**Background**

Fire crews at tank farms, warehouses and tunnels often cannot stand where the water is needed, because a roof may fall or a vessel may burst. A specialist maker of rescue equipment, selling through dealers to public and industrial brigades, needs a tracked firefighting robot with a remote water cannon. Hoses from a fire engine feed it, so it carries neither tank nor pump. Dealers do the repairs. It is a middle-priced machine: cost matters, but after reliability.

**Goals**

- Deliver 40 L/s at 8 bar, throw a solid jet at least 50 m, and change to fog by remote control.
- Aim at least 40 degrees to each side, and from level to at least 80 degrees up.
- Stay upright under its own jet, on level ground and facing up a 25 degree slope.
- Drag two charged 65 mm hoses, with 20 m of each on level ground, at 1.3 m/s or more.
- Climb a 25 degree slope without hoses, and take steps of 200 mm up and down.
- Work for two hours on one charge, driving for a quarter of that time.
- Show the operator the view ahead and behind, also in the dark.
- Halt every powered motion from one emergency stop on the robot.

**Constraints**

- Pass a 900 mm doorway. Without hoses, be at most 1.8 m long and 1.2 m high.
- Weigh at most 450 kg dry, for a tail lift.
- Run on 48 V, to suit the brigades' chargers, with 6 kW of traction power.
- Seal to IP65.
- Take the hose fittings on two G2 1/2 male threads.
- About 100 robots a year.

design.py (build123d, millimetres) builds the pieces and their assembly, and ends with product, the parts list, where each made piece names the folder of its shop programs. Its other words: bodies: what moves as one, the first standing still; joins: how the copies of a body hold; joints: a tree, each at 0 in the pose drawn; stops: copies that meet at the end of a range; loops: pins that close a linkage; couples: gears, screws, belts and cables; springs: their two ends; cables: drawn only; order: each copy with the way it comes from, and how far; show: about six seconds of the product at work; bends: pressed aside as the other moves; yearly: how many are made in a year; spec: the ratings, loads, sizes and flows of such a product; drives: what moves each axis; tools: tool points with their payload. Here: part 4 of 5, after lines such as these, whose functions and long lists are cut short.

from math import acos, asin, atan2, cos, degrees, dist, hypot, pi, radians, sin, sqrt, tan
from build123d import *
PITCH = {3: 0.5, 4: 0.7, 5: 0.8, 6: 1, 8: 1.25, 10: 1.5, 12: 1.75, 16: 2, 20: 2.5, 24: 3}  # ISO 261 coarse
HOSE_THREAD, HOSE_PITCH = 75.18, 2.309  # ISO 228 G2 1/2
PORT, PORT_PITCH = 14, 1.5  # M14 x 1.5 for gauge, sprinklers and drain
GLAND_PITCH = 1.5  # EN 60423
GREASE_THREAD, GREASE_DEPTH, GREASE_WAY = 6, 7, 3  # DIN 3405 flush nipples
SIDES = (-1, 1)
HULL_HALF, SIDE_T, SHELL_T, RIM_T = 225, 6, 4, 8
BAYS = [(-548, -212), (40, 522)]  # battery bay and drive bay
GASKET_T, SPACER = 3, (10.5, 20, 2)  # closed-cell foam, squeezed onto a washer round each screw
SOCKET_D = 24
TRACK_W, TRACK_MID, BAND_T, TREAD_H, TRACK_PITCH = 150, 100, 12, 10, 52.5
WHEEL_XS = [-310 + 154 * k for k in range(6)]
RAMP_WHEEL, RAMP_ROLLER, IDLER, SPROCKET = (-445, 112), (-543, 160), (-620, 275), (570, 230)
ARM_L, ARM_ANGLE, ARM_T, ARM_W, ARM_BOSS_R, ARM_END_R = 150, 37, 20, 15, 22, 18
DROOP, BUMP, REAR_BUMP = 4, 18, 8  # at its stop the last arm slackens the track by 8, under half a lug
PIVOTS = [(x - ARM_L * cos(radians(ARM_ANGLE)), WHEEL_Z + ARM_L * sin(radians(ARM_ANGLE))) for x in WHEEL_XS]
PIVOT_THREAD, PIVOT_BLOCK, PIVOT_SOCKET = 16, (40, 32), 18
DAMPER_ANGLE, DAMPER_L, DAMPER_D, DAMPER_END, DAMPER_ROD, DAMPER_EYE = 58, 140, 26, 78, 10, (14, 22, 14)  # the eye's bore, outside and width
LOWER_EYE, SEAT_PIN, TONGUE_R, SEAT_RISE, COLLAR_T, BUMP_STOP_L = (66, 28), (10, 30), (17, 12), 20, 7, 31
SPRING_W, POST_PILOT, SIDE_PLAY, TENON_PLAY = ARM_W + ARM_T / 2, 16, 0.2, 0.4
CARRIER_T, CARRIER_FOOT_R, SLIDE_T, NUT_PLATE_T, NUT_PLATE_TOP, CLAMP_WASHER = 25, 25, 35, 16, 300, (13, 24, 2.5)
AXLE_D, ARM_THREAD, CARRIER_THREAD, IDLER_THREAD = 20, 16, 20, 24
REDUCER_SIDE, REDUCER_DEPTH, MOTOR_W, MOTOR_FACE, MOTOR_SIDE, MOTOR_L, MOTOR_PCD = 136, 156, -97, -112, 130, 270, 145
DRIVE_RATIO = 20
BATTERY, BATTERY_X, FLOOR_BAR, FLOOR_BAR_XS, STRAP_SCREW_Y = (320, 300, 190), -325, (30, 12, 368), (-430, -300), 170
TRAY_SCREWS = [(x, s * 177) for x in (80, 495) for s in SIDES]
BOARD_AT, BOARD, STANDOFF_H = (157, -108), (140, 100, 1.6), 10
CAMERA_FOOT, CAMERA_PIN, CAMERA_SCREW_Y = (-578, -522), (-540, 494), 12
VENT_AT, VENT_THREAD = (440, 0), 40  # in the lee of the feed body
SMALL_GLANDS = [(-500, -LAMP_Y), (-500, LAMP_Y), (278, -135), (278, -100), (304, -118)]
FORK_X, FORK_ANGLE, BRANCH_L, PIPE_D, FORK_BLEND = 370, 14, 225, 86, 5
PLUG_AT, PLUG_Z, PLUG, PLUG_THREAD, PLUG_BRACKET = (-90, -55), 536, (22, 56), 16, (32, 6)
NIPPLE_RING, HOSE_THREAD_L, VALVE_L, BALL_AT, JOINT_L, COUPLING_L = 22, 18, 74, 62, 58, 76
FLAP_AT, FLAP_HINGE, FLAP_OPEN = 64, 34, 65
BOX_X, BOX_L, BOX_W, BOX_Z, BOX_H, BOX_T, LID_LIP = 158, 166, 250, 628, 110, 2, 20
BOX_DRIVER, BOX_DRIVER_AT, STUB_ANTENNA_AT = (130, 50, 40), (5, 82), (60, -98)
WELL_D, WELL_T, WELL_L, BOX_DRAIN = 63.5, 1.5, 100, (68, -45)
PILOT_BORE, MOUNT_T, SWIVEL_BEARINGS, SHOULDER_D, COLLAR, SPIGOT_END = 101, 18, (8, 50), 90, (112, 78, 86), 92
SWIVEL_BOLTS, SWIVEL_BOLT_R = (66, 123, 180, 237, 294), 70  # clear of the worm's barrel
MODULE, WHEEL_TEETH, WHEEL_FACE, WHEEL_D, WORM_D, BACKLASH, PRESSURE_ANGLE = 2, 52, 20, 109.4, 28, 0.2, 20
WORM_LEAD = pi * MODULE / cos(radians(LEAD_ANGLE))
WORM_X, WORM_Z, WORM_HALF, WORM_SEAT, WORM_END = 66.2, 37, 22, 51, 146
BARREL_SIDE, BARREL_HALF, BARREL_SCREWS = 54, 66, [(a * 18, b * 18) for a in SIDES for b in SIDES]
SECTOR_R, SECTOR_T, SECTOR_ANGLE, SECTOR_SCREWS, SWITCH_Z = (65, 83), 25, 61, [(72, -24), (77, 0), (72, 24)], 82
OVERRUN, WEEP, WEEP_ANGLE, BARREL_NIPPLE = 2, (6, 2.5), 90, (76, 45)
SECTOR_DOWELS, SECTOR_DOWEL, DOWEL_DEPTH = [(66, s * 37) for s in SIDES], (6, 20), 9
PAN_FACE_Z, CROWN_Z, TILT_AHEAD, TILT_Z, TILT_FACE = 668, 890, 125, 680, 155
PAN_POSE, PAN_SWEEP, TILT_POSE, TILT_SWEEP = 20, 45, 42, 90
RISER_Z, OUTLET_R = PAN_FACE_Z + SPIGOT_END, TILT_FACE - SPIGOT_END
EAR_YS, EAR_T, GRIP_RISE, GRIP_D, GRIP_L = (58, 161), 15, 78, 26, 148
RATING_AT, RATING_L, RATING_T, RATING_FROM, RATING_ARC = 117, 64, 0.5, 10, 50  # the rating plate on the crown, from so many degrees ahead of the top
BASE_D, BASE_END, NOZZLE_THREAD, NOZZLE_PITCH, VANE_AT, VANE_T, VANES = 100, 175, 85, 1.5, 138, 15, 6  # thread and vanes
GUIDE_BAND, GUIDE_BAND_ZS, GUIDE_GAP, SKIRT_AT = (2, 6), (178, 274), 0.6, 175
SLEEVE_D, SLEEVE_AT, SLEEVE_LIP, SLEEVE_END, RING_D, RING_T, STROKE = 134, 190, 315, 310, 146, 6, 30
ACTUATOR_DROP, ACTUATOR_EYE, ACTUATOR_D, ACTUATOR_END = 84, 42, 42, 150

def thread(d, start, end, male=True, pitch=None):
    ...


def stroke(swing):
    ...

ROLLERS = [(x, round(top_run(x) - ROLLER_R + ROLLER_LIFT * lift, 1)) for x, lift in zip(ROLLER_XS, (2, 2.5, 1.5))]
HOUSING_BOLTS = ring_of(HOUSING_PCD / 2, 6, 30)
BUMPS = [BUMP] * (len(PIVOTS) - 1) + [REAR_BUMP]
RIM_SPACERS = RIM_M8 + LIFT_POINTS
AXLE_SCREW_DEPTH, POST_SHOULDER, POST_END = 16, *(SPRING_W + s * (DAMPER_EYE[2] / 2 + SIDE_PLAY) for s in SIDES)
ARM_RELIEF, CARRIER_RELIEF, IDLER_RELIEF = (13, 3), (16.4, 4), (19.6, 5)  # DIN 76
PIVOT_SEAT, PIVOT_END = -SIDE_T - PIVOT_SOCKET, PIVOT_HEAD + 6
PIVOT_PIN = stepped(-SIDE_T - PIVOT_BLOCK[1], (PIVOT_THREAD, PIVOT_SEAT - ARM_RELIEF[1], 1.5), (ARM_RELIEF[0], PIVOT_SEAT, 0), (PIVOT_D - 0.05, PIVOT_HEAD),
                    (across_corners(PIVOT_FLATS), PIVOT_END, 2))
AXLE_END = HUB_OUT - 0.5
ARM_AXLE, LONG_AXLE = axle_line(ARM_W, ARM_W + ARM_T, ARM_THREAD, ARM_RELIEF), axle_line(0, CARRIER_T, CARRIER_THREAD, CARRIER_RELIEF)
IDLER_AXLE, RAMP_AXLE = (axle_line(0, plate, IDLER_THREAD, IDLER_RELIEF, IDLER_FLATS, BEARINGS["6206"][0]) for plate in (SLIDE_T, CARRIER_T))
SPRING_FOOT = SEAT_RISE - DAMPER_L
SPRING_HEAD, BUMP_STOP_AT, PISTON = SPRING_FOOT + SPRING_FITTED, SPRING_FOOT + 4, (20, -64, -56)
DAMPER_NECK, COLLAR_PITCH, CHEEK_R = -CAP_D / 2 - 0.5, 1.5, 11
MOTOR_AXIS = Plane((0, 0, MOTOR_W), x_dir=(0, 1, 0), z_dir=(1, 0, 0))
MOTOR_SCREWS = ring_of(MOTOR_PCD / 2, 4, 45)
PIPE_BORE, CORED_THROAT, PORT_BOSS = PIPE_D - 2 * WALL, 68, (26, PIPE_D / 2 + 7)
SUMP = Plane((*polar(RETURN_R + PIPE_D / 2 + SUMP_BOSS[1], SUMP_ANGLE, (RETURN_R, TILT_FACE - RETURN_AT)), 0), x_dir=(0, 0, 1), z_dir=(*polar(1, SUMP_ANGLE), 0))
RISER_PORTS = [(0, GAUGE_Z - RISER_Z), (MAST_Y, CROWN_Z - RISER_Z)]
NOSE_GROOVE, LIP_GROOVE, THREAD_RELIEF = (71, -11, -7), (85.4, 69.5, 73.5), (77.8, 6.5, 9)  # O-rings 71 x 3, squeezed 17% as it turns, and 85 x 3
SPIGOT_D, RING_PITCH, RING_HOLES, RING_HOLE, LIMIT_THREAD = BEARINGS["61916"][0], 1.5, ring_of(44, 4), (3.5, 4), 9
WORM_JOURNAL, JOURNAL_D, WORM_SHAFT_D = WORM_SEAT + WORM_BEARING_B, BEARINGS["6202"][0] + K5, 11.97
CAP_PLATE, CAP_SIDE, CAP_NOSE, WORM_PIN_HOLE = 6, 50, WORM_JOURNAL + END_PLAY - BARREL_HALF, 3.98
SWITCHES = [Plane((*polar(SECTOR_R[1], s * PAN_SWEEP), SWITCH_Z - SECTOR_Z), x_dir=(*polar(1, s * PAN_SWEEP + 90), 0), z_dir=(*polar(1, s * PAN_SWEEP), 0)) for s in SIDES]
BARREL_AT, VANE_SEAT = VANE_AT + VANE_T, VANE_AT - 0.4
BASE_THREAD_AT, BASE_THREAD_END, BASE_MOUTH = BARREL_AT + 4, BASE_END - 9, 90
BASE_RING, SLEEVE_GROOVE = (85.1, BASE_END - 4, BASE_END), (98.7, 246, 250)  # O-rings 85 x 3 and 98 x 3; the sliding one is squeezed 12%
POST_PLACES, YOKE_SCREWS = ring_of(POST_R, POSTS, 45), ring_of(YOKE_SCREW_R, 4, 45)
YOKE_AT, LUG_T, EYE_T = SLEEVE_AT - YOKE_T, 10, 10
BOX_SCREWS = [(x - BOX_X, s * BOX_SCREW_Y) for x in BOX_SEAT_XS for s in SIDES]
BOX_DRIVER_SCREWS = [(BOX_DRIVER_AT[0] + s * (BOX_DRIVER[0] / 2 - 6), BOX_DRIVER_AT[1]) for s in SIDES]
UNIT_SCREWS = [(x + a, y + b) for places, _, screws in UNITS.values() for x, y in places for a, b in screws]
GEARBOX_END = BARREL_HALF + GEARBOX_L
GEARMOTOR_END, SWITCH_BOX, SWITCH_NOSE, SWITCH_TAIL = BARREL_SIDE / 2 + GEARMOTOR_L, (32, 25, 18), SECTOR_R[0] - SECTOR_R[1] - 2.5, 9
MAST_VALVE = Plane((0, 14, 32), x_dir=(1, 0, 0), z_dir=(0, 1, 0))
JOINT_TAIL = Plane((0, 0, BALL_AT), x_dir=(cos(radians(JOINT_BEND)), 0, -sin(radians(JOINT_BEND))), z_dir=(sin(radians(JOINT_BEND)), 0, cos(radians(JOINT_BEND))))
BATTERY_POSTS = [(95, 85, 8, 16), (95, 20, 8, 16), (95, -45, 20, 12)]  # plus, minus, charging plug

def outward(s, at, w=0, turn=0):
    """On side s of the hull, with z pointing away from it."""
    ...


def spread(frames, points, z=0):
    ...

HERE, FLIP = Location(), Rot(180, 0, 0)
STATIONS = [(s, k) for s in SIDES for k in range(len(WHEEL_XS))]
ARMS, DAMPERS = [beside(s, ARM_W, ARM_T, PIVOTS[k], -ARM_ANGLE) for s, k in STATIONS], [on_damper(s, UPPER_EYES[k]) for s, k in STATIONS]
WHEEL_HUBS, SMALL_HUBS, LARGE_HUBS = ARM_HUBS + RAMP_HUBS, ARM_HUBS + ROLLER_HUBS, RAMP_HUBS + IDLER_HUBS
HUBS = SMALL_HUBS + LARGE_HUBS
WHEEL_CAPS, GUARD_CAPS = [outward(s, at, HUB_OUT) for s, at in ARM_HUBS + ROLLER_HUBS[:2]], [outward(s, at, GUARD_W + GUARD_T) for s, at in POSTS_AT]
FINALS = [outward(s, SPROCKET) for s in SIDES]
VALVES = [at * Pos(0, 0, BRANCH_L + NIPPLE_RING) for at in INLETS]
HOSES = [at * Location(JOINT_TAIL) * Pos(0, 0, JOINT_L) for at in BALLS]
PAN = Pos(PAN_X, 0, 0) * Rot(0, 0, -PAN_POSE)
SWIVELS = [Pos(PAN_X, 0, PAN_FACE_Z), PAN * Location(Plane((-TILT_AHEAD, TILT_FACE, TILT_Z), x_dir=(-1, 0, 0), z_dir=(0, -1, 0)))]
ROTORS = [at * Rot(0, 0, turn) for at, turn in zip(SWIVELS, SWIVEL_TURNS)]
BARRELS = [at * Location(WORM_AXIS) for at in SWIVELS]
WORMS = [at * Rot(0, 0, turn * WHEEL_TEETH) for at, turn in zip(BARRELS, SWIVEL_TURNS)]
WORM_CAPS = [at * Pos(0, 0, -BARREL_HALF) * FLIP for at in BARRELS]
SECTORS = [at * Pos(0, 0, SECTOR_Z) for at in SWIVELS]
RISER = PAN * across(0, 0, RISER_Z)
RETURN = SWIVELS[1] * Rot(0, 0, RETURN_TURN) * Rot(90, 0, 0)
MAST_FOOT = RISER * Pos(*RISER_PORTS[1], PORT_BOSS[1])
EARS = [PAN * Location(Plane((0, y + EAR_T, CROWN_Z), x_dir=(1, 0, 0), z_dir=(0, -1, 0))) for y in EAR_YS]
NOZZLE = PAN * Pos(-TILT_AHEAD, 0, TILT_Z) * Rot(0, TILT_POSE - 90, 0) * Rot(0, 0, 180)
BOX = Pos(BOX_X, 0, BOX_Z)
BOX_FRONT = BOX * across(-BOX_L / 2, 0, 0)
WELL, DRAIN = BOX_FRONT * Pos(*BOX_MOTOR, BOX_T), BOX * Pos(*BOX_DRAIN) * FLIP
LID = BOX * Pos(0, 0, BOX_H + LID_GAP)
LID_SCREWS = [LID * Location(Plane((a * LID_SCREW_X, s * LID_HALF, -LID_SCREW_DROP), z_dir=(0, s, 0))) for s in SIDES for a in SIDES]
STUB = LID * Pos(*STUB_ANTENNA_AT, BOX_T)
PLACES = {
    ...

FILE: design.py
    "Worm bearing inner": [at * Pos(0, 0, z) for at in BARRELS for z in (-WORM_JOURNAL, WORM_SEAT)],
    "Worm cap": WORM_CAPS, "Worm cap screw": spread(WORM_CAPS, BARREL_SCREWS, CAP_PLATE),
    "Gearbox": BARRELS, "Gearmotor": BARRELS, "Gearbox screw": spread(BARRELS, BARREL_SCREWS, GEARBOX_END),
    "Switch sector": SECTORS, "Sector screw": spread(SECTORS, SECTOR_SCREWS, SECTOR_T),
    "Proximity switch": [at * Location(switch) for at in SECTORS for switch in SWITCHES],
    "Sector dowel": spread(SECTORS, SECTOR_DOWELS, -DOWEL_DEPTH),
    "Riser bend": [RISER],
    "Return bend": [RETURN], "Drain plug": [RETURN * Location(SUMP)],
    "Rating plate": [PAN * Pos(0, RATING_AT, CROWN_Z) * Rot(0, -RATING_FROM, 0) * Pos(0, 0, PIPE_D / 2)],
    "Grip ear": EARS,
    "Grip": [EARS[0] * Pos(0, GRIP_RISE, EAR_T), EARS[1] * Pos(0, GRIP_RISE, 0) * FLIP],
    "Gauge": [RISER * Pos(*RISER_PORTS[0], PORT_BOSS[1])],
    "Mast valve": [MAST_FOOT], "Sprinkler mast": [MAST_FOOT * Location(MAST_VALVE)],
    "Outlet bend": [NOZZLE * Location(Plane((0, -OUTLET_R, 0), x_dir=(0, 0, 1), z_dir=(-1, 0, 0)))],
    "Nozzle base": [NOZZLE], "Nozzle barrel": [NOZZLE], "Baffle": [NOZZLE], "Spray sleeve": [NOZZLE], "Actuator": [NOZZLE], "Actuator rod": [NOZZLE],
    "Actuator lug": [NOZZLE * Pos(0, LUG_T / 2, 0) * Rot(90, 0, 0)],
    "Actuator screw": [NOZZLE * Pos(ACTUATOR_DROP, LUG_T / 2 + EYE_T, ACTUATOR_EYE) * Rot(-90, 0, 0)],
    "Actuator nut": [NOZZLE * Pos(ACTUATOR_DROP, 0, SLEEVE_AT)],
    "Vane ring": [NOZZLE * Pos(0, 0, VANE_AT)],
    "Guide band": [NOZZLE * Pos(0, 0, z + 0.1) for z in GUIDE_BAND_ZS],
    "Base O-ring": [NOZZLE * Pos(0, 0, sum(BASE_RING[1:]) / 2)], "Sleeve O-ring": [NOZZLE * Pos(0, 0, sum(SLEEVE_GROOVE[1:]) / 2)],
    "Sleeve yoke": [NOZZLE * Pos(0, 0, YOKE_AT)], "Guard ring": [NOZZLE * Pos(0, 0, SLEEVE_END)],
    "Sleeve screw": [at * FLIP for at in spread([NOZZLE], YOKE_SCREWS, YOKE_AT)] + spread([NOZZLE], POST_PLACES, SLEEVE_END + RING_T),
    "Control box": [BOX], "Box front": [BOX_FRONT], "Box back": [BOX_FRONT * Pos(0, 0, BOX_L - BOX_T)],
    "Box lid": [LID], "Lid gasket": [LID * Pos(0, 0, -GASKET_T)], "Box screw": spread([BOX], BOX_SCREWS, BOX_T),
    "Lid screw": LID_SCREWS,
    "Clinch nut": [at * Pos(0, 0, -2 * BOX_T - 0.2) * FLIP for at in LID_SCREWS] + [at * FLIP for at in spread([BOX], BOX_DRIVER_SCREWS)],
    "Motor well": [WELL], "Well end": [WELL * Pos(0, 0, WELL_L)], "Box drain": [DRAIN],
    "Monitor driver": spread([BOX], [BOX_DRIVER_AT], BOX_T),
    "Stub antenna": [STUB], "Stub antenna nut": [STUB * Pos(0, 0, -BOX_T) * FLIP],
}
for inner_ring in [name for name in PLACES if name.endswith("bearing inner")]:
    PLACES[inner_ring.replace("inner", "outer")] = PLACES[inner_ring]
PLACES["Lamp lens"] = PLACES["Lamp"]


def placed(name, piece):
    return [at * piece for at in PLACES[name]]


def every(*names):
    return [f"{name}-{k + 1}" for name in names for k in range(len(PLACES[name]))]


def share(name, k, of):
    """The copies of a piece that belong to the k-th of so many like units."""
    each = len(PLACES[name]) // of
    return every(name)[k * each:(k + 1) * each]


def shares(k, of, *names):
    return [copy for name in names for copy in share(name, k, of)]


def point(frame, *at):
    return [round(v, 3) for v in (frame * Pos(*at)).position]


def way(frame, *along):
    return [round(v, 6) for v in (frame * Pos(*along)).position - frame.position]


# ================================================================ pieces
STEEL, STRONG, CARBON_STEEL, SHAFT_STEEL, STAINLESS = "mild steel S235", "structural steel S355", "steel C45", "alloy steel 42CrMo4", "stainless steel 304"
GEAR_STEEL = "case-hardening steel 16MnCr5"
ALUMINIUM, CAST_ALUMINIUM, BRONZE, FOAM = "aluminium 6061-T6", "aluminium A356", "phosphor bronze", "foam"  # closed-cell EPDM
BLACK, RED, BRIGHT, DARK = "#1c1d1f paint", "#c4161c paint", "aluminium", "#202124 paint"
AXLE_HOLE = thread(8, AXLE_END, AXLE_END - AXLE_SCREW_DEPTH, male=False)


def made(material, finish, *names, **more):
    return {name: {"folder": name.lower().replace(" ", "_"), "material": material, "finish": finish, **more} for name in names}


def bought(what, finish, grams, *threads, **more):
    return {"bought": what, "finish": finish, "grams": grams, **({"threads": list(threads)} if threads else {}), **more}


def nut_thread(d, high, pitch):
    return thread(d, 0, high, False, pitch)


def holes_in(plane, points, d, depth, pitch=None):
    return [thread(d, point(Location(plane), *p, 0), point(Location(plane), *p, -depth), False, pitch) for p in points]


PORT_STUB = thread(PORT, 0, -9, pitch=PORT_PITCH)
HOSE_FEMALE = thread(HOSE_THREAD, 0, HOSE_THREAD_L, False, HOSE_PITCH)
MOTOR = "brushless servo motor 48 V 3 kW 3000 rpm, 130 frame, with 24 V 16 Nm brake, Hall sensors and encoder, on flying leads"
REDUCER = "right-angle planetary reducer 20:1, 250 Nm rated, 500 Nm peak, hollow output 35"
GEARMOTOR = "right-angle geared DC motor 24 V 80 W 210 rpm 3.5 Nm with Hall encoder, IP67, sealed hollow output 12"
ACTUATOR = "linear actuator 24 V 400 N, stroke 30, with end switches"
DAMPER = "coil-over oil damper, 140 between eye and clevis, stroke 32, with bump rubber"
HOSE = "fire hose DN65 with Machino push-in coupling JIS B 9911, and its screw-on socket"
LAMP, CAMERA, REAR_VIEW = "LED work lamp 24 V 16 W IP67", "bullet camera 12 V 4 W IP67", "reversing camera 12 V 2 W IP68"

PIECES = {
    **made(STEEL, BLACK, "Hull shell", "Hull side", "Hull rim", "Crossmember", "Floor bar", "Tray lug", "Side rib", "Slide guide", "Jack block", "Side guard", "Sprocket flange"),
    **made(STEEL, BLACK, "Pivot block", threads=[nut_thread(PIVOT_THREAD, PIVOT_BLOCK[1] - PIVOT_SOCKET, PITCH[PIVOT_THREAD])]),
    **made(STEEL, BLACK, "Nut plate"),
    **made(STEEL, RED, "Deck", "Front deck", "Board cover", "Camera bracket"),
    **made(STEEL, "zinc steel", "Battery tray", "Battery strap", "Bearing spacer", "Idler spacer"),
    **made(STRONG, BLACK, "Damper post", "Stop pin"),
    **made(STRONG, BLACK, "Swing arm", threads=holes_in(Plane.XY.offset(ARM_T), [(ARM_L, 0)], ARM_THREAD, ARM_T)),
    **made(STRONG, BLACK, "Ramp carrier", threads=[*holes_in(Plane.XY.offset(CARRIER_T), [RAMP_ROLLER], CARRIER_THREAD, CARRIER_T),
                                                   *holes_in(Plane.XY.offset(CARRIER_T), [RAMP_WHEEL], IDLER_THREAD, CARRIER_T)]),
    **made(STRONG, BLACK, "Idler slide", threads=holes_in(Plane.XY.offset(SLIDE_T), [(0, 0)], IDLER_THREAD, SLIDE_T)),
    **made(SHAFT_STEEL, "zinc steel", "Idler axle", threads=[thread(IDLER_THREAD, IDLER_AXLE[0][1], SLIDE_T - IDLER_RELIEF[1]), AXLE_HOLE]),
    **made(SHAFT_STEEL, "zinc steel", "Ramp axle", threads=[thread(IDLER_THREAD, RAMP_AXLE[0][1], CARRIER_T - IDLER_RELIEF[1]), AXLE_HOLE]),
    **made(SHAFT_STEEL, "zinc steel", "Arm axle", threads=[thread(ARM_THREAD, ARM_AXLE[0][1], ARM_W + ARM_T - ARM_RELIEF[1]), AXLE_HOLE]),
    **made(SHAFT_STEEL, "zinc steel", "Long axle", threads=[thread(CARRIER_THREAD, LONG_AXLE[0][1], CARRIER_T - CARRIER_RELIEF[1]), AXLE_HOLE]),
    **made(SHAFT_STEEL, "zinc steel", "Pivot pin", threads=[thread(PIVOT_THREAD, PIVOT_PIN[0][1], PIVOT_SEAT - ARM_RELIEF[1])]),
    **made(SHAFT_STEEL, "zinc steel", "Guard post"),
    **made(SHAFT_STEEL, "steel", "Drive shaft"), **made(GEAR_STEEL, "steel", "Worm"),
    **made(CARBON_STEEL, BLACK, "Shaft housing", "Sprocket"),
    **made(STAINLESS, "stainless steel", "Axle cap", "Idler cap", "Seal sleeve", "Wear sleeve", "Control box", "Box front", "Box back", "Motor well", "Well end", "Box lid"),
    **made(STAINLESS, "stainless steel", "Rating plate"),
    **made(STAINLESS, "stainless steel", "Sprinkler mast", threads=[thread(PORT, -12, -2.5, pitch=PORT_PITCH)]),
    **made(BRONZE, "bronze", "Arm bush"),
    **made("spring steel", BLACK, "Spring", "Rear spring"),
    **made("rubber NR", "black rubber", "Tyre"),
    **made(FOAM, "black rubber", "Deck gasket", "Cover gasket", "Lid gasket", "Strap pad"),
    **made("acrylic", "#3b4044 plastic", "Hatch pane"),
    **made("FR4", "green", "Controller board"),
    **made(ALUMINIUM, DARK, "Road wheel", "Ramp wheel", "Idler", "Roller", "Sprocket cap"),
    **made(ALUMINIUM, BRIGHT, "Electronics tray", "Hatch frame", "Spray sleeve", "Guard ring"),
    **made(ALUMINIUM, DARK, "Inlet nipple", threads=[thread(HOSE_THREAD, NIPPLE_RING + 4, NIPPLE_RING + HOSE_THREAD_L, pitch=HOSE_PITCH)]),
    **made(ALUMINIUM, BRIGHT, "Grip", threads=[thread(10, -EAR_T, -2.5)]),
    **made(ALUMINIUM, BRIGHT, "Baffle", threads=[thread(12, VANE_AT, BARREL_AT - 3)]),
    **made(ALUMINIUM, BRIGHT, "Vane ring", threads=[nut_thread(12, VANE_T, PITCH[12])]),

    **made(ALUMINIUM, "dark grey anodised aluminium", "Nozzle barrel", threads=[thread(NOZZLE_THREAD, BARREL_AT, BASE_THREAD_END + 0.5, pitch=NOZZLE_PITCH)]),
    **made(ALUMINIUM, RED, "Nozzle base", threads=[thread(NOZZLE_THREAD, BASE_THREAD_AT, BASE_THREAD_END, False, NOZZLE_PITCH)]),
    **made(ALUMINIUM, RED, "Grip ear", threads=holes_in(Plane.XY.offset(EAR_T), [(0, GRIP_RISE)], 10, EAR_T)),
    **made(ALUMINIUM, RED, "Saddle", "Front box seat", "Box seat", "Elbow cradle", "Elbow keel", "Branch cradle", "Foot plate", "Foot bar", "Rail", "Switch sector", "Worm cap", "Actuator lug", "Cable cleat", "Plug bracket", "Sleeve yoke"),
    **made(ALUMINIUM, RED, "Spigot", threads=[thread(SPIGOT_D, 1, THREAD_RELIEF[1], pitch=RING_PITCH)]),
    **made(STAINLESS, "stainless steel", "Lock ring", threads=[thread(SPIGOT_D, 1, SWIVEL_BEARINGS[0], False, RING_PITCH)]),
    **made(CAST_ALUMINIUM, RED, "Feed body", "Base elbow", "Swivel housing", "Riser bend", "Return bend", "Outlet bend"),
    **{name: {"bought": size, "material": STAINLESS, "finish": "stainless steel"} for name, size in {  # A2, where the water falls
        "Cleat screw": "ISO4762 M8x35", "Foot screw": "ISO4762 M8x25", "Swivel screw": "ISO4762 M6x25", "Worm cap screw": "ISO4762 M5x16",
        "Gearbox screw": "ISO4762 M5x55", "Sector screw": "ISO4762 M4x30", "Actuator screw": "ISO4762 M8x20", "Box screw": "ISO4762 M6x12", "Actuator nut": "ISO7040 M8",
        "Lamp nut": "ISO7040 M8", "Camera nut": "ISO7040 M6", "Spacer washer": "ISO7089 M10",
        "Hatch screw": "ISO7380 M4x16", "Deck screw": "ISO7380 M8x16", "Corner screw": "ISO7380 M10x16", "Camera screw": "ISO7380 M6x16", "Sleeve screw": "ISO7380 M5x16", "Lid screw": "ISO7380 M4x8"}.items()},
    **{name: {"bought": size} for name, size in {
        "Housing screw": "ISO4762 M10x35", "Flange screw": "ISO4762 M8x20", "Sprocket cap screw": "ISO4762 M6x20", "Motor screw": "ISO4762 M8x25",
        "Axle screw": "ISO4762 M8x18", "Idler screw": "ISO4762 M8x18", "Damper screw": "ISO7380 M8x16", "Strap screw": "ISO4762 M8x14", "Tray screw": "ISO4762 M6x12", "Unit screw": "ISO4762 M4x8", "Board screw": "ISO4762 M3x6",
        "Clamp bolt": "ISO4017 M12x50", "Slide bolt": "ISO4017 M12x60", "Jack bolt": "ISO4017 M12x70", "Clamp washer": "ISO7089 M12", "Jack nut": "ISO4032 M12", "Fuse nut": "ISO7040 M8", "Limit bolt": "ISO4762 M5x8",
        "Post nut": "ISO7040 M12", "Clinch nut": "CLINCH M4", "Handwheel pin": "ISO2338 4x26", "Sector dowel": "ISO2338 6x20", "Seat pin": "ISO2338 10x30", "Carrier dowel": "ISO2338 10x40",
        "Housing O-ring": "ORING 134x2.5", "Nose O-ring": "ORING 71x3", "Lip O-ring": "ORING 85x3", "Base O-ring": "ORING 85x3", "Sleeve O-ring": "ORING 98x3"}.items()},
    "Bonded washer": bought("bonded washer M10 10.7 x 16 x 1.5, steel with a sealing lip", "zinc steel", 1, material=STEEL),
    "Track": bought("rubber track 150 x 52.5, steel corded, flame retardant", "black rubber", 13500, material="rubber"),
    "Damper": bought(DAMPER, "#26282b paint", 170, thread(DAMPER_D, DAMPER_NECK, SPRING_HEAD - 10, pitch=COLLAR_PITCH)),
    "Damper rod": bought(DAMPER, "steel", 170), "Bump stop": bought(DAMPER, "black rubber", 5, material="rubber"),
    "Spring collar": bought("spring collar M26 x 1.5 with locking screw", BRIGHT, 16, thread(DAMPER_D, SPRING_HEAD, SPRING_HEAD + COLLAR_T, False, COLLAR_PITCH)),
    "Grease nipple": bought("flush grease nipple DIN 3405 A M6", "stainless steel", 2, thread(GREASE_THREAD, 0, -5)),
    "Roller shim": bought("shim ring DIN 988 20 x 28 x 1.5", "stainless steel", 4),
    "Wheel bearing inner": bought("ball bearing 6204-2RS C3", "steel", 32), "Wheel bearing outer": bought("ball bearing 6204-2RS C3", "steel", 76),
    "Idler bearing inner": bought("ball bearing 6206-2RS C3", "steel", 65), "Idler bearing outer": bought("ball bearing 6206-2RS C3", "steel", 135),
    "Worm bearing inner": bought("ball bearing 6202-2RS C3", "steel", 14), "Worm bearing outer": bought("ball bearing 6202-2RS C3", "steel", 32),
    "Shaft bearing inner": bought("ball bearing 6208-2RS C3", "steel", 110), "Shaft bearing outer": bought("ball bearing 6208-2RS C3", "steel", 260),
    "Swivel bearing inner": bought("ball bearing 61916-2RS stainless", "steel", 150), "Swivel bearing outer": bought("ball bearing 61916-2RS stainless", "steel", 230),
    "Shaft seal": bought("double-lip shaft seal DIN 3760 AS 50 x 72 x 8 NBR", "black rubber", 30, material="rubber NBR"),
    "Stub key": bought("parallel key DIN 6885 A 10 x 8 x 50", "steel", 30), "Sprocket key": bought("parallel key DIN 6885 A 12 x 8 x 50", "steel", 36),
    "Wheel key": bought("parallel key DIN 6885 A 10 x 6 x 22", "steel", 9), "Worm key": bought("parallel key DIN 6885 A 4 x 4 x 30", "steel", 4),
    "Reducer": bought(REDUCER, "#8d9298 paint", 8700, *holes_in(Plane.XY.offset(-SIDE_T), HOUSING_BOLTS, 10, 22), *holes_in(MOTOR_AXIS.offset(MOTOR_FACE + 16), MOTOR_SCREWS, 8, 16)),
    "Reducer output": bought(REDUCER, "steel", 2500), "Reducer input": bought(REDUCER, "steel", 800),
    "Motor": bought(MOTOR, "#26282b paint", 10200), "Motor rotor": bought(MOTOR, "steel", 4000),
    "Battery": bought("lithium battery 48 V 50 Ah with protection board, thermistors and two handles", "#27496d paint", 26000,
                      *[thread(d, (x, y, BATTERY[2]), (x, y, BATTERY[2] + rise)) for x, y, d, rise in BATTERY_POSTS[:1]]),
    "Servo drive": bought("servo drive 48 V 80 A, 200 A peak, CAN, with 24 V logic supply and safe torque off", "#30343a paint", 1300),
    "Main fuse": bought("terminal fuse 200 A 58 V DC on its holder", "black plastic", 110),
    "Branch fuse": bought("fuse 15 A 58 V DC in its holder", "black plastic", 30),
    "Contactor": bought("contactor 48 V 200 A with auxiliary contact, coil 24 V 6 W", "black plastic", 430),
    "Precharge resistor": bought("resistor 22 ohm 50 W, aluminium clad", "brass", 35),
    "Precharge relay": bought("sealed relay 60 V DC 10 A, coil 24 V 2 W", "black plastic", 45),
    "Fuse boot": bought("insulating cover for a terminal fuse", "red rubber", 20, material="silicone"),
    "Vent": bought("breather plug M40 x 1.5 IP67, with a membrane that bursts at 0.1 bar", "black plastic", 30, thread(VENT_THREAD, 0, -12, pitch=GLAND_PITCH)),
    "Vent nut": bought("gland lock nut M40 x 1.5", "black plastic", 8, nut_thread(VENT_THREAD, 6, GLAND_PITCH)),
    "Converter": bought("DC-DC converter 48 V to 24 V 20 A", BRIGHT, 480),
    "Radio receiver": bought("radio control receiver 433 MHz 5 V 1 W", "#d9731a plastic", 160),
    "Video transmitter": bought("video transmitter 24 V 10 W, two 12 V camera ports", BRIGHT, 150),
    "Inclinometer": bought("two-axis inclinometer 24 V 1 W, CAN, IP67", "black plastic", 90),
    "Monitor driver": bought("three-channel DC motor driver 24 V 10 A with CAN, limit inputs and radio", "#30343a paint", 320),
    "Standoff": bought("hexagon standoff M3 x 10, male-female", "brass", 2, thread(3, 0, -5), thread(3, STANDOFF_H, STANDOFF_H - 6, False)),
    "Charge socket": bought("charging socket 48 V 30 A IP67 with cap", "black plastic", 45, thread(SOCKET_D, 0, -24, pitch=1.5)),
    "Socket nut": bought("lock nut M24 x 1.5", "steel", 8, nut_thread(SOCKET_D, 4, 1.5)),
    "Thumb screw": bought("knurled thumb screw DIN 653 M5 x 12", "stainless steel", 9, thread(5, 0, -12)),
    "Weld nut": bought("weld nut DIN 929 M8", "steel", 6, nut_thread(8, 6.5, PITCH[8]), material=STEEL),
    "Small gland": {"bought": "GLAND M12", "finish": "black plastic"},
    "Small gland nut": bought("gland lock nut M12 x 1.5", "black plastic", 1, nut_thread(12, 4, GLAND_PITCH)),
    "Large gland": bought("cable gland M20 x 1.5 IP68", "black plastic", 12, thread(20, 0, -8, pitch=GLAND_PITCH)),
    "Large gland nut": bought("gland lock nut M20 x 1.5", "black plastic", 2, nut_thread(20, 4, GLAND_PITCH)),
    "Stop button": bought("emergency stop button 22 mm 24 V 6 A IP67", "#d01c1c plastic", 60, thread(22, 0, -16, pitch=1)),
    "Isolator": bought("battery isolator switch 48 V 250 A IP67", "black plastic", 220, thread(22, 0, 16, pitch=1)),
    "Button nut": bought("lock nut M22 x 1", "black plastic", 3, nut_thread(22, 5, 1)),
    "Video antenna": bought("rod antenna 1.4 GHz, 305 long", "black plastic", 120, thread(16, 0, -16, pitch=1)),
    "Video antenna cap": bought("rod antenna 1.4 GHz, 305 long", BRIGHT, 10),
    "Radio antenna": bought("rod antenna 433 MHz, 210 long", "black plastic", 90, thread(16, 0, -16, pitch=1)),
    "Radio antenna cap": bought("rod antenna 433 MHz, 210 long", BRIGHT, 10),
    "Antenna nut": bought("lock nut M16 x 1", "steel", 4, nut_thread(16, 4, 1)),
    "Cable plug": bought("round connector M16 x 1, 2 poles 24 V 10 A IP67, socket and plug", "stainless steel", 55, thread(PLUG_THREAD, 0, -PLUG_THREAD, pitch=1)),
    "Plug nut": bought("lock nut M16 x 1", "steel", 4, nut_thread(PLUG_THREAD, 4, 1)),
    "Stub antenna": bought("stub antenna 433 MHz", "black plastic", 10, thread(8, 0, -10, pitch=0.75)),
    "Stub antenna nut": bought("lock nut M8 x 0.75", "steel", 1, nut_thread(8, 3, 0.75)),
    "Lamp": bought(LAMP, "#18181a paint", 380, thread(8, 0, -14)), "Lamp lens": bought(LAMP, "#f1f3f4 plastic", 15),
    "Camera": bought(CAMERA, "#eceeef paint", 620, *[thread(6, (CAMERA_PIN[0], s * 25, CAMERA_PIN[1]), (CAMERA_PIN[0], s * 5, CAMERA_PIN[1]), False) for s in SIDES]),
    "Camera glass": bought(CAMERA, "#15181d plastic", 4),
    "Rear camera": bought(REAR_VIEW, "#18181a paint", 240, thread(8, 0, -9)), "Rear camera glass": bought(REAR_VIEW, "#9a9da3 plastic", 8),
    "Sprinkler": bought("cooling spray head M14 x 1.5", "stainless steel", 40, PORT_STUB),
    "Drain cock": bought("drain cock M14 x 1.5 PN16", "brass", 70, PORT_STUB),
    "Drain plug": bought("drain plug M14 x 1.5 PN16 with a fluted knob and a sealing washer", "black plastic", 30, PORT_STUB),
    "Gauge": bought("pressure gauge 50 mm 0 to 25 bar, back stem M14 x 1.5", "stainless steel", 130, PORT_STUB),
    "Mast valve": bought("angle ball valve M14 x 1.5 PN16", "stainless steel", 130, PORT_STUB, *holes_in(MAST_VALVE, [(0, 0)], PORT, 14, PORT_PITCH)),
    "Check valve": bought("swing check valve DN65 PN16, G2 1/2", BRIGHT, 620, HOSE_FEMALE, thread(HOSE_THREAD, VALVE_L, VALVE_L + HOSE_THREAD_L, pitch=HOSE_PITCH)),
    "Valve flap": bought("swing check valve DN65 PN16, G2 1/2", "stainless steel", 80),
    "Ball joint": bought("ball swivel joint DN65 PN16, G2 1/2", "#232326 paint", 1200, HOSE_FEMALE,
                         thread(HOSE_THREAD, point(Location(JOINT_TAIL), 0, 0, JOINT_L), point(Location(JOINT_TAIL), 0, 0, JOINT_L + HOSE_THREAD_L), pitch=HOSE_PITCH)),
    "Inlet coupling": bought(HOSE, BRIGHT, 870, HOSE_FEMALE), "Coupling seal": bought(HOSE, "black rubber", 8, material="rubber NBR"),
    "Coupling claw": bought(HOSE, "stainless steel", 18), "Hose coupling": bought(HOSE, BRIGHT, 340), "Release ring": bought(HOSE, BRIGHT, 80),
    "Coupling bumper": bought(HOSE, "#27348b plastic", 50), "Hose collar": bought(HOSE, "#1f5fa8 plastic", 35),
    "Hose": bought(HOSE, "#e9e5da plastic", 300), "Hose sleeve": bought(HOSE, "#b93a35 plastic", 90),
    "Worm wheel": bought("throated worm wheel rim DIN 3975, bronze CuSn12, module 2, 52 teeth, for a right-hand single-start worm of 28, bore 80 H7 with keyway", "bronze", 710, material=BRONZE),
    "Gearbox": bought(GEARMOTOR, RED, 420), "Gearmotor": bought(GEARMOTOR, "#18181a paint", 900), "Gearmotor output": bought(GEARMOTOR, "steel", 200),
    "Pan handwheel": bought("spoked handwheel DIN 950 110, bore 12", "black plastic", 130), "Tilt handwheel": bought("spoked handwheel DIN 950 80, bore 12", "black plastic", 90),
    "Proximity switch": bought("inductive proximity switch M8 x 1, 24 V, 4 mm", "stainless steel", 15, thread(8, 0, SWITCH_NOSE, pitch=1)),
    "Actuator": bought(ACTUATOR, "#1d2733 paint", 420), "Actuator rod": bought(ACTUATOR, "stainless steel", 90, thread(8, (ACTUATOR_DROP, 0, YOKE_AT), (ACTUATOR_DROP, 0, SLEEVE_AT + 12))),
    "Guide band": bought("guide tape 6 x 2, bronze-filled PTFE", "#6b5a3c plastic", 11, material="PTFE"),
    "Box drain": bought("breather and drain plug M12 x 1.5 IP66", "black plastic", 4, thread(12, 0, -8, pitch=GLAND_PITCH)),
}

# ================================================================ links and axes
SIDE_NAMES, AXIS_NAMES = ("left", "right"), ("pan", "tilt")
ARM_NAMES = [f"{SIDE_NAMES[s > 0]} arm {k + 1}" for s, k in STATIONS]
DAMPER_NAMES, ROD_NAMES = ([name.replace("arm", what) for name in ARM_NAMES] for what in ("damper", "damper rod"))
HUB_NAMES = ([name.replace("arm", "wheel") for name in ARM_NAMES] + [f"{side} ramp roller" for side in SIDE_NAMES]
             + [f"{side} top roller {k + 1}" for side in SIDE_NAMES for k in range(len(ROLLERS))] + [f"{side} {what}" for what in ("ramp wheel", "idler") for side in SIDE_NAMES])
WHEELS, ROLLING = every("Road wheel", "Roller", "Ramp wheel", "Idler"), [0, -1, 0]
INNER_RINGS, OUTER_RINGS = (every(f"Wheel bearing {ring}", f"Idler bearing {ring}") for ring in ("inner", "outer"))
SPACERS = every("Bearing spacer", "Idler spacer")
COILS = [copy for k in range(2) for copy in shares(k, 2, "Spring", "Rear spring")]
TURNING = ("Spigot", "Worm wheel", "Wheel key", "Lock ring", "Swivel bearing inner", "Nose O-ring", "Lip O-ring", "Limit bolt")
HOUSED = ("Swivel housing", "Swivel bearing outer", "Swivel screw", "Worm bearing outer", "Worm cap", "Worm cap screw", "Gearbox", "Gearmotor", "Gearbox screw",
          "Switch sector", "Sector screw", "Proximity switch", "Sector dowel", "Wear sleeve")
HANDWHEELS = every("Pan handwheel", "Tilt handwheel")


def tyres(k):
    return share("Tyre", WHEEL_HUBS.index(HUBS[k]), len(WHEEL_HUBS)) if HUBS[k] in WHEEL_HUBS else []


BODIES = {
    "frame": ["Hull shell-1"],  # with the idlers' slides, which the jack bolts set between their guides before they are clamped
    **{name: shares(k, 12, "Swing arm", "Seat pin", "Arm bush", "Arm axle") + [*INNER_RINGS[2 * k:2 * k + 2], SPACERS[k], every("Axle cap")[k], every("Axle screw")[k]]
       for k, name in enumerate(ARM_NAMES)},
    **{name: shares(k, 12, "Damper", "Spring collar") for k, name in enumerate(DAMPER_NAMES)},
    **{name: shares(k, 12, "Damper rod", "Bump stop") for k, name in enumerate(ROD_NAMES)},
    **{name: [WHEELS[k], *tyres(k), *OUTER_RINGS[2 * k:2 * k + 2]] for k, name in enumerate(HUB_NAMES)},
    **{f"{side} sprocket": shares(k, 2, "Drive shaft", "Stub key", "Sprocket key", "Shaft bearing inner", "Seal sleeve", "Sprocket", "Sprocket flange", "Flange screw",
                                  "Sprocket cap", "Sprocket cap screw", "Reducer output") for k, side in enumerate(SIDE_NAMES)},
    **{f"{side} rotor": shares(k, 2, "Motor rotor", "Reducer input") for k, side in enumerate(SIDE_NAMES)},
    **{f"{side} flap": share("Valve flap", k, 2) for k, side in enumerate(SIDE_NAMES)},
    "gooseneck": shares(0, 2, *TURNING) + shares(1, 2, *HOUSED) + every("Riser bend", "Return bend", "Grip ear", "Grip", "Gauge", "Mast valve", "Sprinkler mast",
                                                                       "Drain plug", "Rating plate")
    + ["Sprinkler-3", every("Grease nipple")[-1]],
    "barrel": shares(1, 2, *TURNING) + every("Outlet bend", "Nozzle base", "Nozzle barrel", "Vane ring", "Baffle", "Base O-ring", "Sleeve O-ring", "Actuator lug",
                                             "Actuator", "Actuator screw", "Guide band"),
    "sleeve": every("Spray sleeve", "Sleeve yoke", "Guard ring", "Sleeve screw", "Actuator rod", "Actuator nut"),
    **{f"{axis} worm": shares(k, 2, "Worm", "Worm key", "Worm bearing inner", "Gearmotor output", "Handwheel pin") + [HANDWHEELS[k]] for k, axis in enumerate(AXIS_NAMES)},
}


def hinge(name, on, moves, at, axis, **more):
    return {"name": name, "type": "hinge", "on": on, "moves": moves, "at": at, "axis": axis, **more}


def in_track(s, at):
    return point(outward(s, at), 0, 0, TRACK_MID)


SWEEPS = [[PAN_POSE - PAN_SWEEP - OVERRUN, PAN_POSE + PAN_SWEEP + OVERRUN], [-TILT_POSE - OVERRUN, TILT_SWEEP - TILT_POSE + OVERRUN]]
JOINTS = [
    *[hinge(f"{side} track", "frame", f"{side} sprocket", in_track(s, SPROCKET), ROLLING) for s, side in zip(SIDES, SIDE_NAMES)],
    hinge("pan", "frame", "gooseneck", point(SWIVELS[0], 0, 0, WORM_Z), [0, 0, 1], range=SWEEPS[0]),
    hinge("tilt", "gooseneck", "barrel", point(SWIVELS[1], 0, 0, WORM_Z), way(PAN, 0, 1, 0), range=SWEEPS[1]),
    {"name": "spray", "type": "slide", "on": "barrel", "moves": "sleeve", "at": point(NOZZLE, 0, 0, SLEEVE_GROOVE[1]), "axis": way(NOZZLE, 0, 0, 1), "range": [-STROKE, 0]},
    *[hinge(f"{axis} worm", on, f"{axis} worm", point(at, 0, 0, 0), way(at, 0, 0, 1)) for axis, on, at in zip(AXIS_NAMES, ("frame", "gooseneck"), BARRELS)],
    *[hinge(f"{side} rotor", "frame", f"{side} rotor", point(at, MOTOR_FACE, 0, MOTOR_W), [1, 0, 0]) for side, at in zip(SIDE_NAMES, FINALS)],
    *[hinge(name, "frame", name, point(outward(s, PIVOTS[k]), 0, 0, SPRING_W), ROLLING, range=[-DROOP, BUMPS[k]]) for name, (s, k) in zip(ARM_NAMES, STATIONS)],
    *[hinge(name, "frame", name, point(at, 0, 0, 0), ROLLING) for name, at in zip(DAMPER_NAMES, DAMPERS)],
    *[{"name": name, "type": "slide", "on": on, "moves": name, "at": point(at, 0, 0, -DAMPER_END), "axis": way(at, 0, 0, 1), "range": [stroke(-DROOP), stroke(BUMPS[k])]}
      for name, on, at, (_, k) in zip(ROD_NAMES, DAMPER_NAMES, DAMPERS, STATIONS)],
    *[hinge(name, on, name, in_track(*hub), ROLLING) for name, on, hub in zip(HUB_NAMES, ARM_NAMES + len(HUBS) * ["frame"], HUBS)],
    *[hinge(f"{side} flap", "frame", f"{side} flap", point(at, -FLAP_HINGE, 0, FLAP_AT), way(at, 0, 1, 0), range=[0, FLAP_OPEN], holds_by="load")
      for side, at in zip(SIDE_NAMES, VALVES)],
]
LOOPS = [{"between": [ram, arm], "at": point(at, 0, 0, -DAMPER_L), "axis": ROLLING} for ram, arm, at in zip(ROD_NAMES, ARM_NAMES, DAMPERS)]
STOPS = [
    *[{"joint": name, "at": -DROOP, "between": shares(k, 12, "Damper rod", "Damper")} for k, name in enumerate(ARM_NAMES)],
    *[{"joint": name, "at": BUMPS[STATIONS[k][1]], "between": shares(k, 12, "Swing arm", "Stop pin")} for k, name in enumerate(ARM_NAMES)],
    *[{"joint": axis, "at": at, "between": shares(k, 2, "Spigot", "Switch sector")} for k, axis in enumerate(AXIS_NAMES) for at in SWEEPS[k]],
    *[{"joint": "spray", "at": at, "between": every("Actuator rod", "Actuator")} for at in (-STROKE, 0)],
    *[{"joint": f"{side} flap", "at": at, "between": shares(k, 2, "Valve flap", "Check valve")} for k, side in enumerate(SIDE_NAMES) for at in (0, FLAP_OPEN)],
]
IN_TRACK = [(name, (tyres(k) or [WHEELS[k]])[0], int(HUBS[k][0] > 0)) for k, name in enumerate(HUB_NAMES)]
COUPLES = [
    *[{"follows": f"{side} rotor", "drive": f"{side} track", "ratio": DRIVE_RATIO, "between": shares(k, 2, "Reducer input", "Reducer output"), "unit": True}
      for k, side in enumerate(SIDE_NAMES)],
    *[{"follows": f"{axis} worm", "drive": axis, "ratio": hand * WHEEL_TEETH, "between": shares(k, 2, "Worm", "Worm wheel")} for k, (axis, hand) in enumerate(zip(AXIS_NAMES, (1, -1)))],
    *[{"follows": name, "drive": f"{SIDE_NAMES[k]} track", "between": [rim, f"Sprocket-{k + 1}"], "belt": f"Track-{k + 1}"} for name, rim, k in IN_TRACK],
]
SPRINGS = [{"copy": spring, "from": [ram, point(at, 0, 0, SPRING_FOOT)], "to": [case, point(at, 0, 0, SPRING_HEAD)]}
           for spring, ram, case, at in zip(COILS, ROD_NAMES, DAMPER_NAMES, DAMPERS)]
DRIVES = [
    *[{"joint": f"{side} track", "by": shares(k, 2, "Motor", "Motor rotor"), "rated": 170, "peak": 400, "speed": 900, "brake": True} for k, side in enumerate(SIDE_NAMES)],
    *[{"joint": axis, "by": shares(k, 2, "Gearbox", "Gearmotor output"), "rated": 70, "peak": 120, "speed": speed}  # the worm's efficiency is 39%
      for k, (axis, speed) in enumerate(zip(AXIS_NAMES, (24, 10)))],
    {"joint": "spray", "by": every("Actuator", "Actuator rod"), "rated": 400, "peak": 500, "speed": 4},
]


def joined(how, firsts, seconds):
    """Each of the first copies to its like share of the second."""
    return [[a, seconds[k * len(seconds) // len(firsts)], how] for k, a in enumerate(firsts)]


def joined_all(how, firsts, seconds):
    return [[a, b, how] for a in firsts for b in seconds]


SIDE_PLATES = every("Hull side")
JOINS = [
    *joined_all("weld", every("Hull shell", "Hull rim", "Crossmember"), SIDE_PLATES),
    *joined_all("weld", every("Hull rim", "Floor bar"), every("Hull shell")),
    *[[lug, SIDE_PLATES[y > 0], "weld"] for lug, (_, y) in zip(every("Tray lug"), TRAY_SCREWS)],
    *[join for name in ("Damper post", "Stop pin", "Slide guide", "Jack block", "Pivot block", "Nut plate", "Side rib") for join in joined("weld", every(name), SIDE_PLATES)],
    *joined("weld", every("Pivot block", "Nut plate", "Side rib"), every("Hull shell")),
    *joined("weld", every("Side rib"), every("Nut plate")), *joined("weld", every("Pivot block")[::len(WHEEL_XS)], every("Nut plate")),
    *joined("weld", every("Weld nut"), every("Deck")),
    *joined("weld", every("Base elbow", "Inlet nipple", "Saddle", "Box seat", "Branch cradle"), every("Feed body")),
    *joined_all("weld", every("Elbow cradle", "Elbow keel"), every("Base elbow", "Foot plate")),
    ["Front box seat-1", "Base elbow-1", "weld"], *joined("weld", every("Saddle"), ["Foot bar-1"]), *joined("weld", every("Branch cradle"), ["Foot bar-2"]),
    *joined("weld", every("Rail")[:2], every("Foot plate")), *joined_all("weld", every("Rail")[2:], every("Foot bar")),
    *joined("weld", ["Spigot-1", *every("Return bend", "Grip ear")], every("Riser bend")),
    *joined("weld", ["Spigot-2", "Nozzle base-1"], every("Outlet bend")), ["Actuator lug-1", "Nozzle base-1", "weld"], ["Plug bracket-1", "Elbow keel-1", "weld"],
    *joined("press", every("Arm bush"), every("Swing arm")),
    *joined("press", every("Seat pin"), every("Swing arm")),
    *joined("press", every("Carrier dowel"), every("Nut plate")), *joined("press", every("Carrier dowel"), SIDE_PLATES),
    *joined("overmould", every("Tyre"), every("Road wheel", "Ramp wheel")),
    *joined("press", OUTER_RINGS, WHEELS),
    *joined("press", every("Shaft bearing inner"), every("Drive shaft")),
    *joined("press", every("Shaft bearing outer"), every("Shaft housing")),
    *joined("press", every("Shaft seal"), every("Shaft housing")),
    *joined("press", every("Swivel bearing outer")[1::2], every("Swivel housing")),
    *joined("press", every("Worm bearing outer"), every("Swivel housing")),
    *joined("press", every("Video antenna cap", "Radio antenna cap"), every("Video antenna", "Radio antenna")),
    *joined("glue", every("Lid gasket", "Cover gasket"), every("Box lid", "Board cover")), *joined("glue", every("Strap pad"), every("Battery strap")),
    *joined("glue", every("Seal sleeve"), every("Drive shaft")),  # retaining compound, which also keeps water out of the fit
    *joined("glue", every("Lamp lens"), every("Lamp")), ["Rating plate-1", "Riser bend-1", "glue"],
    *joined("press", every("Swivel bearing inner")[1::2], every("Spigot")),
    *joined("press", every("Sector dowel"), every("Swivel housing")),
    *joined("glue", every("Wear sleeve"), every("Base elbow", "Return bend")),
    *joined("press", every("Worm bearing inner"), every("Worm")),
    *joined("press", every("Handwheel pin"), every("Worm")),
    *joined("press", every("Clinch nut"), every("Control box")),
    *joined("weld", every("Box front", "Box back"), every("Control box")), *joined_all("weld", every("Box front", "Well end"), every("Motor well")), ["Fuse boot-1", "Main fuse-1", "press"],
]


# ================================================================ order of assembly
UP, DOWN, FORWARD, REARWARD = [0, 0, 1], [0, 0, -1], [-1, 0, 0], [1, 0, 0]


def put(copies, coming, travel):
    return {"put": [copies] if isinstance(copies, str) else copies, "from": coming, "travel": travel}


def led(copies, *moves, **more):
    return {"put": [copies] if isinstance(copies, str) else copies, "path": [list(move) for move in moves], **more}


def group(name, first, *steps):
    return {"group": name, "steps": [{"put": [first] if isinstance(first, str) else first}, *steps]}


def each(name, travel, sense=1, which=slice(None)):
    """Copies that go in along their own z, those of one direction together."""
    lots = {}
    for copy, at in list(zip(every(name), PLACES[name]))[which]:
        lots.setdefault(tuple(v + 0 for v in way(at, 0, 0, sense)), []).append(copy)
    return [put(copies, list(coming), travel) for coming, copies in lots.items()]


def of_unit(name, k, of=2):
    count = len(PLACES[name]) // of
    return slice(k * count, (k + 1) * count)


def rings(name, k):
    return [f"{name} inner-{k + 1}", f"{name} outer-{k + 1}"]


def through_bay(nuts, s, along):
    return led(nuts, (0, -70 * s, 0), (along, 0, 0), (0, 0, 320))


def hull_steps():
    return [
        {"put": every("Hull shell")}, put(every("Floor bar"), UP, 330), *[put(plate, [0, s, 0], 30) for s, plate in zip(SIDES, SIDE_PLATES)],
        put(every("Pivot block"), UP, 330), put(every("Nut plate"), UP, 330), put(every("Side rib"), UP, 330),
        put(every("Crossmember"), UP, 60), put(every("Tray lug"), UP, 160), put(every("Hull rim"), UP, 30),
        *[put(share(name, k, 2), [0, s, 0], 30) for k, s in enumerate(SIDES) for name in ("Damper post", "Stop pin", "Slide guide", "Jack block")],
        put(every("Charge socket"), REARWARD, 40), led(every("Socket nut"), (-250, 0, 0), (0, 0, 260)),
        put(every("Hatch frame"), REARWARD, 30), *each("Hatch screw", 30), put(every("Hatch pane"), REARWARD, 20), *each("Thumb screw", 20)]


def final_drive_steps(k):
    side, at = SIDE_NAMES[k], FINALS[k]
    out, back, one = way(at, 0, 0, 1), way(at, 0, 0, -1), lambda *names: shares(k, 2, *names)
    return [
        group(f"{side} shaft", one("Drive shaft"), put(rings("Shaft bearing", 2 * k), back, 100), put(rings("Shaft bearing", 2 * k + 1), out, 110),
              put(one("Shaft housing"), out, 150), put(one("Shaft seal"), out, 90), put(one("Seal sleeve"), out, 90), put(one("Housing O-ring"), back, 90),
              put(one("Stub key", "Sprocket key"), REARWARD, 70)),
        put(f"@{side} shaft", out, 130),
        group(f"{side} drive", one("Reducer", "Reducer output", "Reducer input"), put(one("Motor", "Motor rotor"), FORWARD, 70), put(one("Motor screw"), FORWARD, 280)),
        led(f"@{side} drive", way(at, 0, 0, -80), (-125, 0, 0), (0, 0, 320)), put(one("Bonded washer"), out, 160), put(one("Housing screw"), out, 160),
        put(one("Sprocket"), out, 70), put(one("Sprocket flange"), out, 25), put(one("Flange screw"), out, 30), put(one("Sprocket cap"), out, 20), put(one("Sprocket cap screw"), out, 30)]


def arm_steps(k):
    """The damper holds its own spring, so arm and damper go on as one, and are pinned at once."""
    out, back, up, one = [0, STATIONS[k][0], 0], [0, -STATIONS[k][0], 0], way(DAMPERS[k], 0, 0, 1), lambda *names: shares(k, 12, *names)
    cap = len(WHEEL_CAPS + GUARD_CAPS) + k
    return [group(f"{DAMPER_NAMES[k]} set", one("Damper", "Damper rod", "Bump stop"), put(COILS[k], up, 140), put(one("Spring collar"), up, 40)),
            group(f"{ARM_NAMES[k]} set", one("Swing arm"), put(one("Arm bush"), back, 45), put(one("Arm axle"), out, 40), put(f"@{DAMPER_NAMES[k]} set", up, 30),
                  put(one("Seat pin"), out, 40)),
            put(f"@{ARM_NAMES[k]} set", out, 60), put(one("Pivot pin"), out, 90), put(every("Grease nipple")[k], out, 20),
            put(every("Axle cap")[cap], out, 20), put(one("Damper screw"), out, 30)]


def suspension_steps(k):
    s, out, one = SIDES[k], [0, SIDES[k], 0], lambda name: share(name, k, 2)
    return [
        put(one("Carrier dowel"), out, 60), put(one("Ramp carrier") + one("Idler slide"), out, 190), put(one("Long axle") + one("Ramp axle") + one("Idler axle"), out, 180),
        put(one("Clamp washer"), out, 170), put(one("Clamp bolt") + one("Slide bolt"), out, 200),
        group(f"{SIDE_NAMES[k]} jack", one("Jack bolt"), put(one("Jack nut"), FORWARD, 70)), led(f"@{SIDE_NAMES[k]} jack", (50, 0, 0), (0, 190 * s, 0)),
        *[step for n in range(6 * k, 6 * k + 6) for step in arm_steps(n)]]


def wheel_steps(k):
    out, back, pair = [0, HUBS[k][0], 0], [0, -HUBS[k][0], 0], lambda n: [INNER_RINGS[2 * k + n], OUTER_RINGS[2 * k + n]]
    return [group(f"{HUB_NAMES[k]} set", WHEELS[k], *[{"put": [tyre], "in_place": "poured"} for tyre in tyres(k)],  # moulded on
                  put(pair(0), back, 25), put(SPACERS[k], out, 110), put(pair(1), out, 25)),
            put(f"@{HUB_NAMES[k]} set", out, 130)]


def electrics_steps():
    units = every("Servo drive", "Branch fuse", "Contactor", "Precharge resistor", "Precharge relay", "Converter", "Radio receiver", "Video transmitter", "Inclinometer", "Standoff")
    return [
        *[led(every(name), (0, 0, 55), (sum(BAYS[0]) / 2 - BATTERY_X, 0, 0), (0, 0, 280)) for name in ("Battery tray", "Battery")],
        *[step for k, strap in enumerate(every("Battery strap")) for step in (group(f"strap {k + 1}", strap, put(share("Strap pad", k, 2), DOWN, 200)), put(f"@strap {k + 1}", UP, 330))],
        put(every("Strap screw"), UP, 330), put(every("Main fuse"), UP, 130), put(every("Fuse nut"), UP, 130), put(every("Fuse boot"), UP, 130),
        group("electronics", every("Electronics tray"), put(units, UP, 20), put(every("Unit screw")[:len(UNIT_SCREWS)], UP, 90), put(every("Controller board"), UP, 70),
              put(every("Board screw"), UP, 70)),
        put("@electronics", UP, 160), put(every("Tray screw"), UP, 160), put(every("Deck gasket"), UP, 20), put(every("Spacer washer")[:len(RIM_SPACERS)], UP, 20),
        group("deck", every("Deck"), put(every("Weld nut"), DOWN, 30), put(every("Small gland")[2:5] + ["Large gland-1", "Stop button-1", "Vent-1"], UP, 60), put(every("Video antenna", "Video antenna cap"), UP, 30),
              put(every("Radio antenna", "Radio antenna cap"), UP, 30), put(every("Isolator"), DOWN, 70),
              put(every("Small gland nut")[2:5] + every("Antenna nut", "Vent nut") + ["Large gland nut-1", "Button nut-1"], DOWN, 70), put("Button nut-2", UP, 320)),
        group("front deck", every("Front deck"), put(every("Small gland")[:2] + every("Camera bracket"), UP, 30), *[put(shares(k, 3, "Lamp", "Lamp lens"), UP, 30) for k in range(2)],
              *each("Camera screw", 60, which=slice(2)), put(every("Small gland nut")[:2] + every("Lamp nut", "Camera nut"), DOWN, 30)),
        *[group(f"cover {k + 1}", cover, put(share("Cover gasket", k, 2), DOWN, 20)) for k, cover in enumerate(every("Board cover"))],
        put("@deck", UP, 60), put("@front deck", UP, 60), put(every("Spacer washer")[len(RIM_SPACERS):], UP, 20), put("@cover 1", UP, 20), put("@cover 2", UP, 20),
        put(every("Deck screw", "Corner screw"), UP, 320)]


def swivel_steps(k):
    """From the spigot's nose: housing, bearings, wheel, worm and switches."""
    on, one, barrel = way(SWIVELS[k], 0, 0, -1), lambda *names: shares(k, 2, *names), BARRELS[k]
    motor_end, cap_end = way(barrel, 0, 0, 1), way(barrel, 0, 0, -1)
    return [
        put(one("Lip O-ring"), on, 100), *each("Limit bolt", 30, which=of_unit("Limit bolt", k)),
        group(f"{AXIS_NAMES[k]} housing", one("Swivel housing"), put(one("Sector dowel"), way(SWIVELS[k], 0, 0, 1), 30), put(one("Switch sector"), way(SWIVELS[k], 0, 0, 1), 30),
              put(one("Sector screw"), way(SWIVELS[k], 0, 0, 1), 40), *each("Proximity switch", 40, which=of_unit("Proximity switch", k)),
              put(every("Grease nipple")[k - 2], way(SWIVELS[k], 0, 0, 1), 40), put(rings("Swivel bearing", 2 * k + 1), on, 90)),
        put(f"@{AXIS_NAMES[k]} housing", on, 120), led(one("Wheel key"), way(ROTORS[k], 5, 0, 0), way(SWIVELS[k], 0, 0, -80)),
        put(one("Worm wheel"), on, 80), put(rings("Swivel bearing", 2 * k), on, 50), put(one("Lock ring"), on, 40), put(one("Nose O-ring"), on, 20),
        led(one("Worm"), way(barrel, 0, 0, 7 * WORM_LEAD), way(barrel, 0, 0, 100), lead=WORM_LEAD, at=point(barrel, 0, 0, 0)),
        put(rings("Worm bearing", 2 * k), cap_end, 40), put(rings("Worm bearing", 2 * k + 1), motor_end, 110),
        put(one("Worm cap"), cap_end, 25), put(one("Worm cap screw"), cap_end, 30), put(one("Worm key"), way(WORMS[k], 1, 0, 0), 40),
        put(one("Gearbox", "Gearmotor", "Gearmotor output"), motor_end, 95), put(one("Gearbox screw"), motor_end, 100)]


def handwheel_steps(k):
    return [put(HANDWHEELS[k], way(BARRELS[k], 0, 0, 1), 35), put(share("Handwheel pin", k, 2), way(WORMS[k], 1, 0, 0), 80)]

def feed_steps():
    return [
        group("feed", every("Feed body"), put(every("Saddle"), FORWARD, 240), put(every("Base elbow"), FORWARD, 20), *each("Inlet nipple", 20), put(every("Front box seat", "Box seat"), UP, 70),
              put(every("Elbow cradle", "Branch cradle"), DOWN, 80), put(every("Elbow keel"), FORWARD, 130), put(every("Foot plate", "Foot bar"), DOWN, 20),
              put(every("Plug bracket"), [0, -1, 0], 80), led(every("Cable plug"), (0, 0, 18), (0, -120, 0)), led(every("Plug nut"), (0, 0, -15), (0, -120, 0)),
              *[put(every("Rail")[k::2], [0, s, 0], 30) for k, s in enumerate(SIDES)], put("Wear sleeve-1", UP, 30),
              *each("Sprinkler", 60, which=slice(2)), led(every("Drain cock"), way(PLACES["Drain cock"][0], 0, 0, 11), (0, 200, 60))),
        put("@feed", UP, 330), put(every("Foot screw"), UP, 330)]


def monitor_steps():
    mouth, left = way(NOZZLE, 0, 0, 1), way(PAN, 0, -1, 0)
    wall_nut, floor_nut, well_nut, drain_nut = every("Small gland nut")[len(SMALL_GLANDS):]
    return [
        group("sleeve set", every("Spray sleeve"), put(every("Sleeve yoke"), way(NOZZLE, 0, 0, -1), 20), put(every("Guard ring"), mouth, 20), *each("Sleeve screw", 30)),
        group("barrel set", every("Nozzle barrel"), put(every("Base O-ring"), way(NOZZLE, 0, 0, -1), 30), put(every("Sleeve O-ring"), mouth, 50),
              *[{"put": [tape], "in_place": "wound"} for tape in every("Guide band")],
              put(every("Vane ring"), way(NOZZLE, 0, 0, -1), 20), put(every("Baffle"), mouth, 170)),
        group("outlet", every("Outlet bend"), put("Spigot-2", way(PAN, 0, 1, 0), 20), put(every("Nozzle base"), mouth, 20), put(every("Actuator lug"), way(NOZZLE, 1, 0, 0), 30),
              *swivel_steps(1), put("@barrel set", mouth, 50),
              put(every("Actuator", "Actuator rod"), left, 80), put(every("Actuator screw"), left, 70), put("@sleeve set", mouth, 130), put(every("Actuator nut"), mouth, 150)),
        group("neck", every("Riser bend"), put("Spigot-1", DOWN, 20), put(every("Return bend"), way(PAN, 0, 1, 0), 20), put(every("Grip ear"), UP, 30),
              put("Wear sleeve-2", left, 30), *swivel_steps(0), *handwheel_steps(0)),
        put("@neck", UP, 120), put(share("Swivel screw", 0, 2), UP, 100),
        led("@outlet", way(PAN, 0, -28, 0), way(PAN, -400, 0, 200)),
        *[led(screw, way(SWIVELS[1], 0, 0, 28), way(SWIVELS[1], 0, 110 if a <= 180 else -160, 0), way(SWIVELS[1], 400, 0, 0))
          for screw, a in zip(share("Swivel screw", 1, 2), SWIVEL_BOLTS)],
        *handwheel_steps(1), *each("Grip", 30), *each("Gauge", 30), *each("Mast valve", 30), *each("Sprinkler mast", 30), *each("Sprinkler", 30, which=slice(2, 3)),
        *each("Drain plug", 30), put(every("Rating plate"), UP, 60),
        group("well", every("Motor well"), put(every("Well end"), REARWARD, 20), put(every("Box front"), FORWARD, 20)),
        group("box", every("Control box"), *each("Clinch nut", 15), put("@well", FORWARD, 110), put(every("Box back"), REARWARD, 20),
              put(["Large gland-2", "Box drain-1"], DOWN, 20), put(["Large gland nut-2", drain_nut], UP, 130), *each("Small gland", 20, which=slice(len(SMALL_GLANDS), None)),
              put(well_nut, FORWARD, 130), led(wall_nut, (20, 0, 0), (0, 0, 60)), led(floor_nut, (0, 0, 12), (0, 60, 0), (0, 0, 120)),
              put(every("Monitor driver"), UP, 130), put(every("Unit screw")[len(UNIT_SCREWS):], UP, 130)),
        led("@box", (85, 0, 0), (0, 0, 400)), put(every("Box screw"), UP, 140),
        group("lid", every("Box lid"), put(every("Lid gasket"), DOWN, 30), put(every("Stub antenna"), UP, 20), put(every("Stub antenna nut"), DOWN, 30)), put("@lid", UP, 40), *each("Lid screw", 20)]


def fitting_steps():
    steps = []
    for k in range(2):
        along, one = way(HOSES[k], 0, 0, 1), lambda *names: shares(k, 2, *names)
        steps += [put(one("Check valve", "Valve flap"), way(VALVES[k], 0, 0, 1), 30), put(one("Ball joint"), way(VALVES[k], 0, 0, 1), 30),
                  put(one("Inlet coupling", "Coupling seal", "Coupling claw", "Coupling bumper", "Hose coupling", "Release ring", "Hose", "Hose collar", "Hose sleeve"), along, 30)]
    return steps + [
        put(every("Camera", "Camera glass"), UP, 60), *each("Camera screw", 30, which=slice(2, 4)),
        put(every("Rear camera", "Rear camera glass"), UP, 30), put(shares(2, 3, "Lamp", "Lamp lens"), UP, 30), put(every("Cable cleat"), UP, 20), put(every("Cleat screw"), UP, 50)]


ON_WHEELS, ON_GUARDS = slice(len(WHEEL_CAPS)), slice(len(WHEEL_CAPS), len(WHEEL_CAPS + GUARD_CAPS))
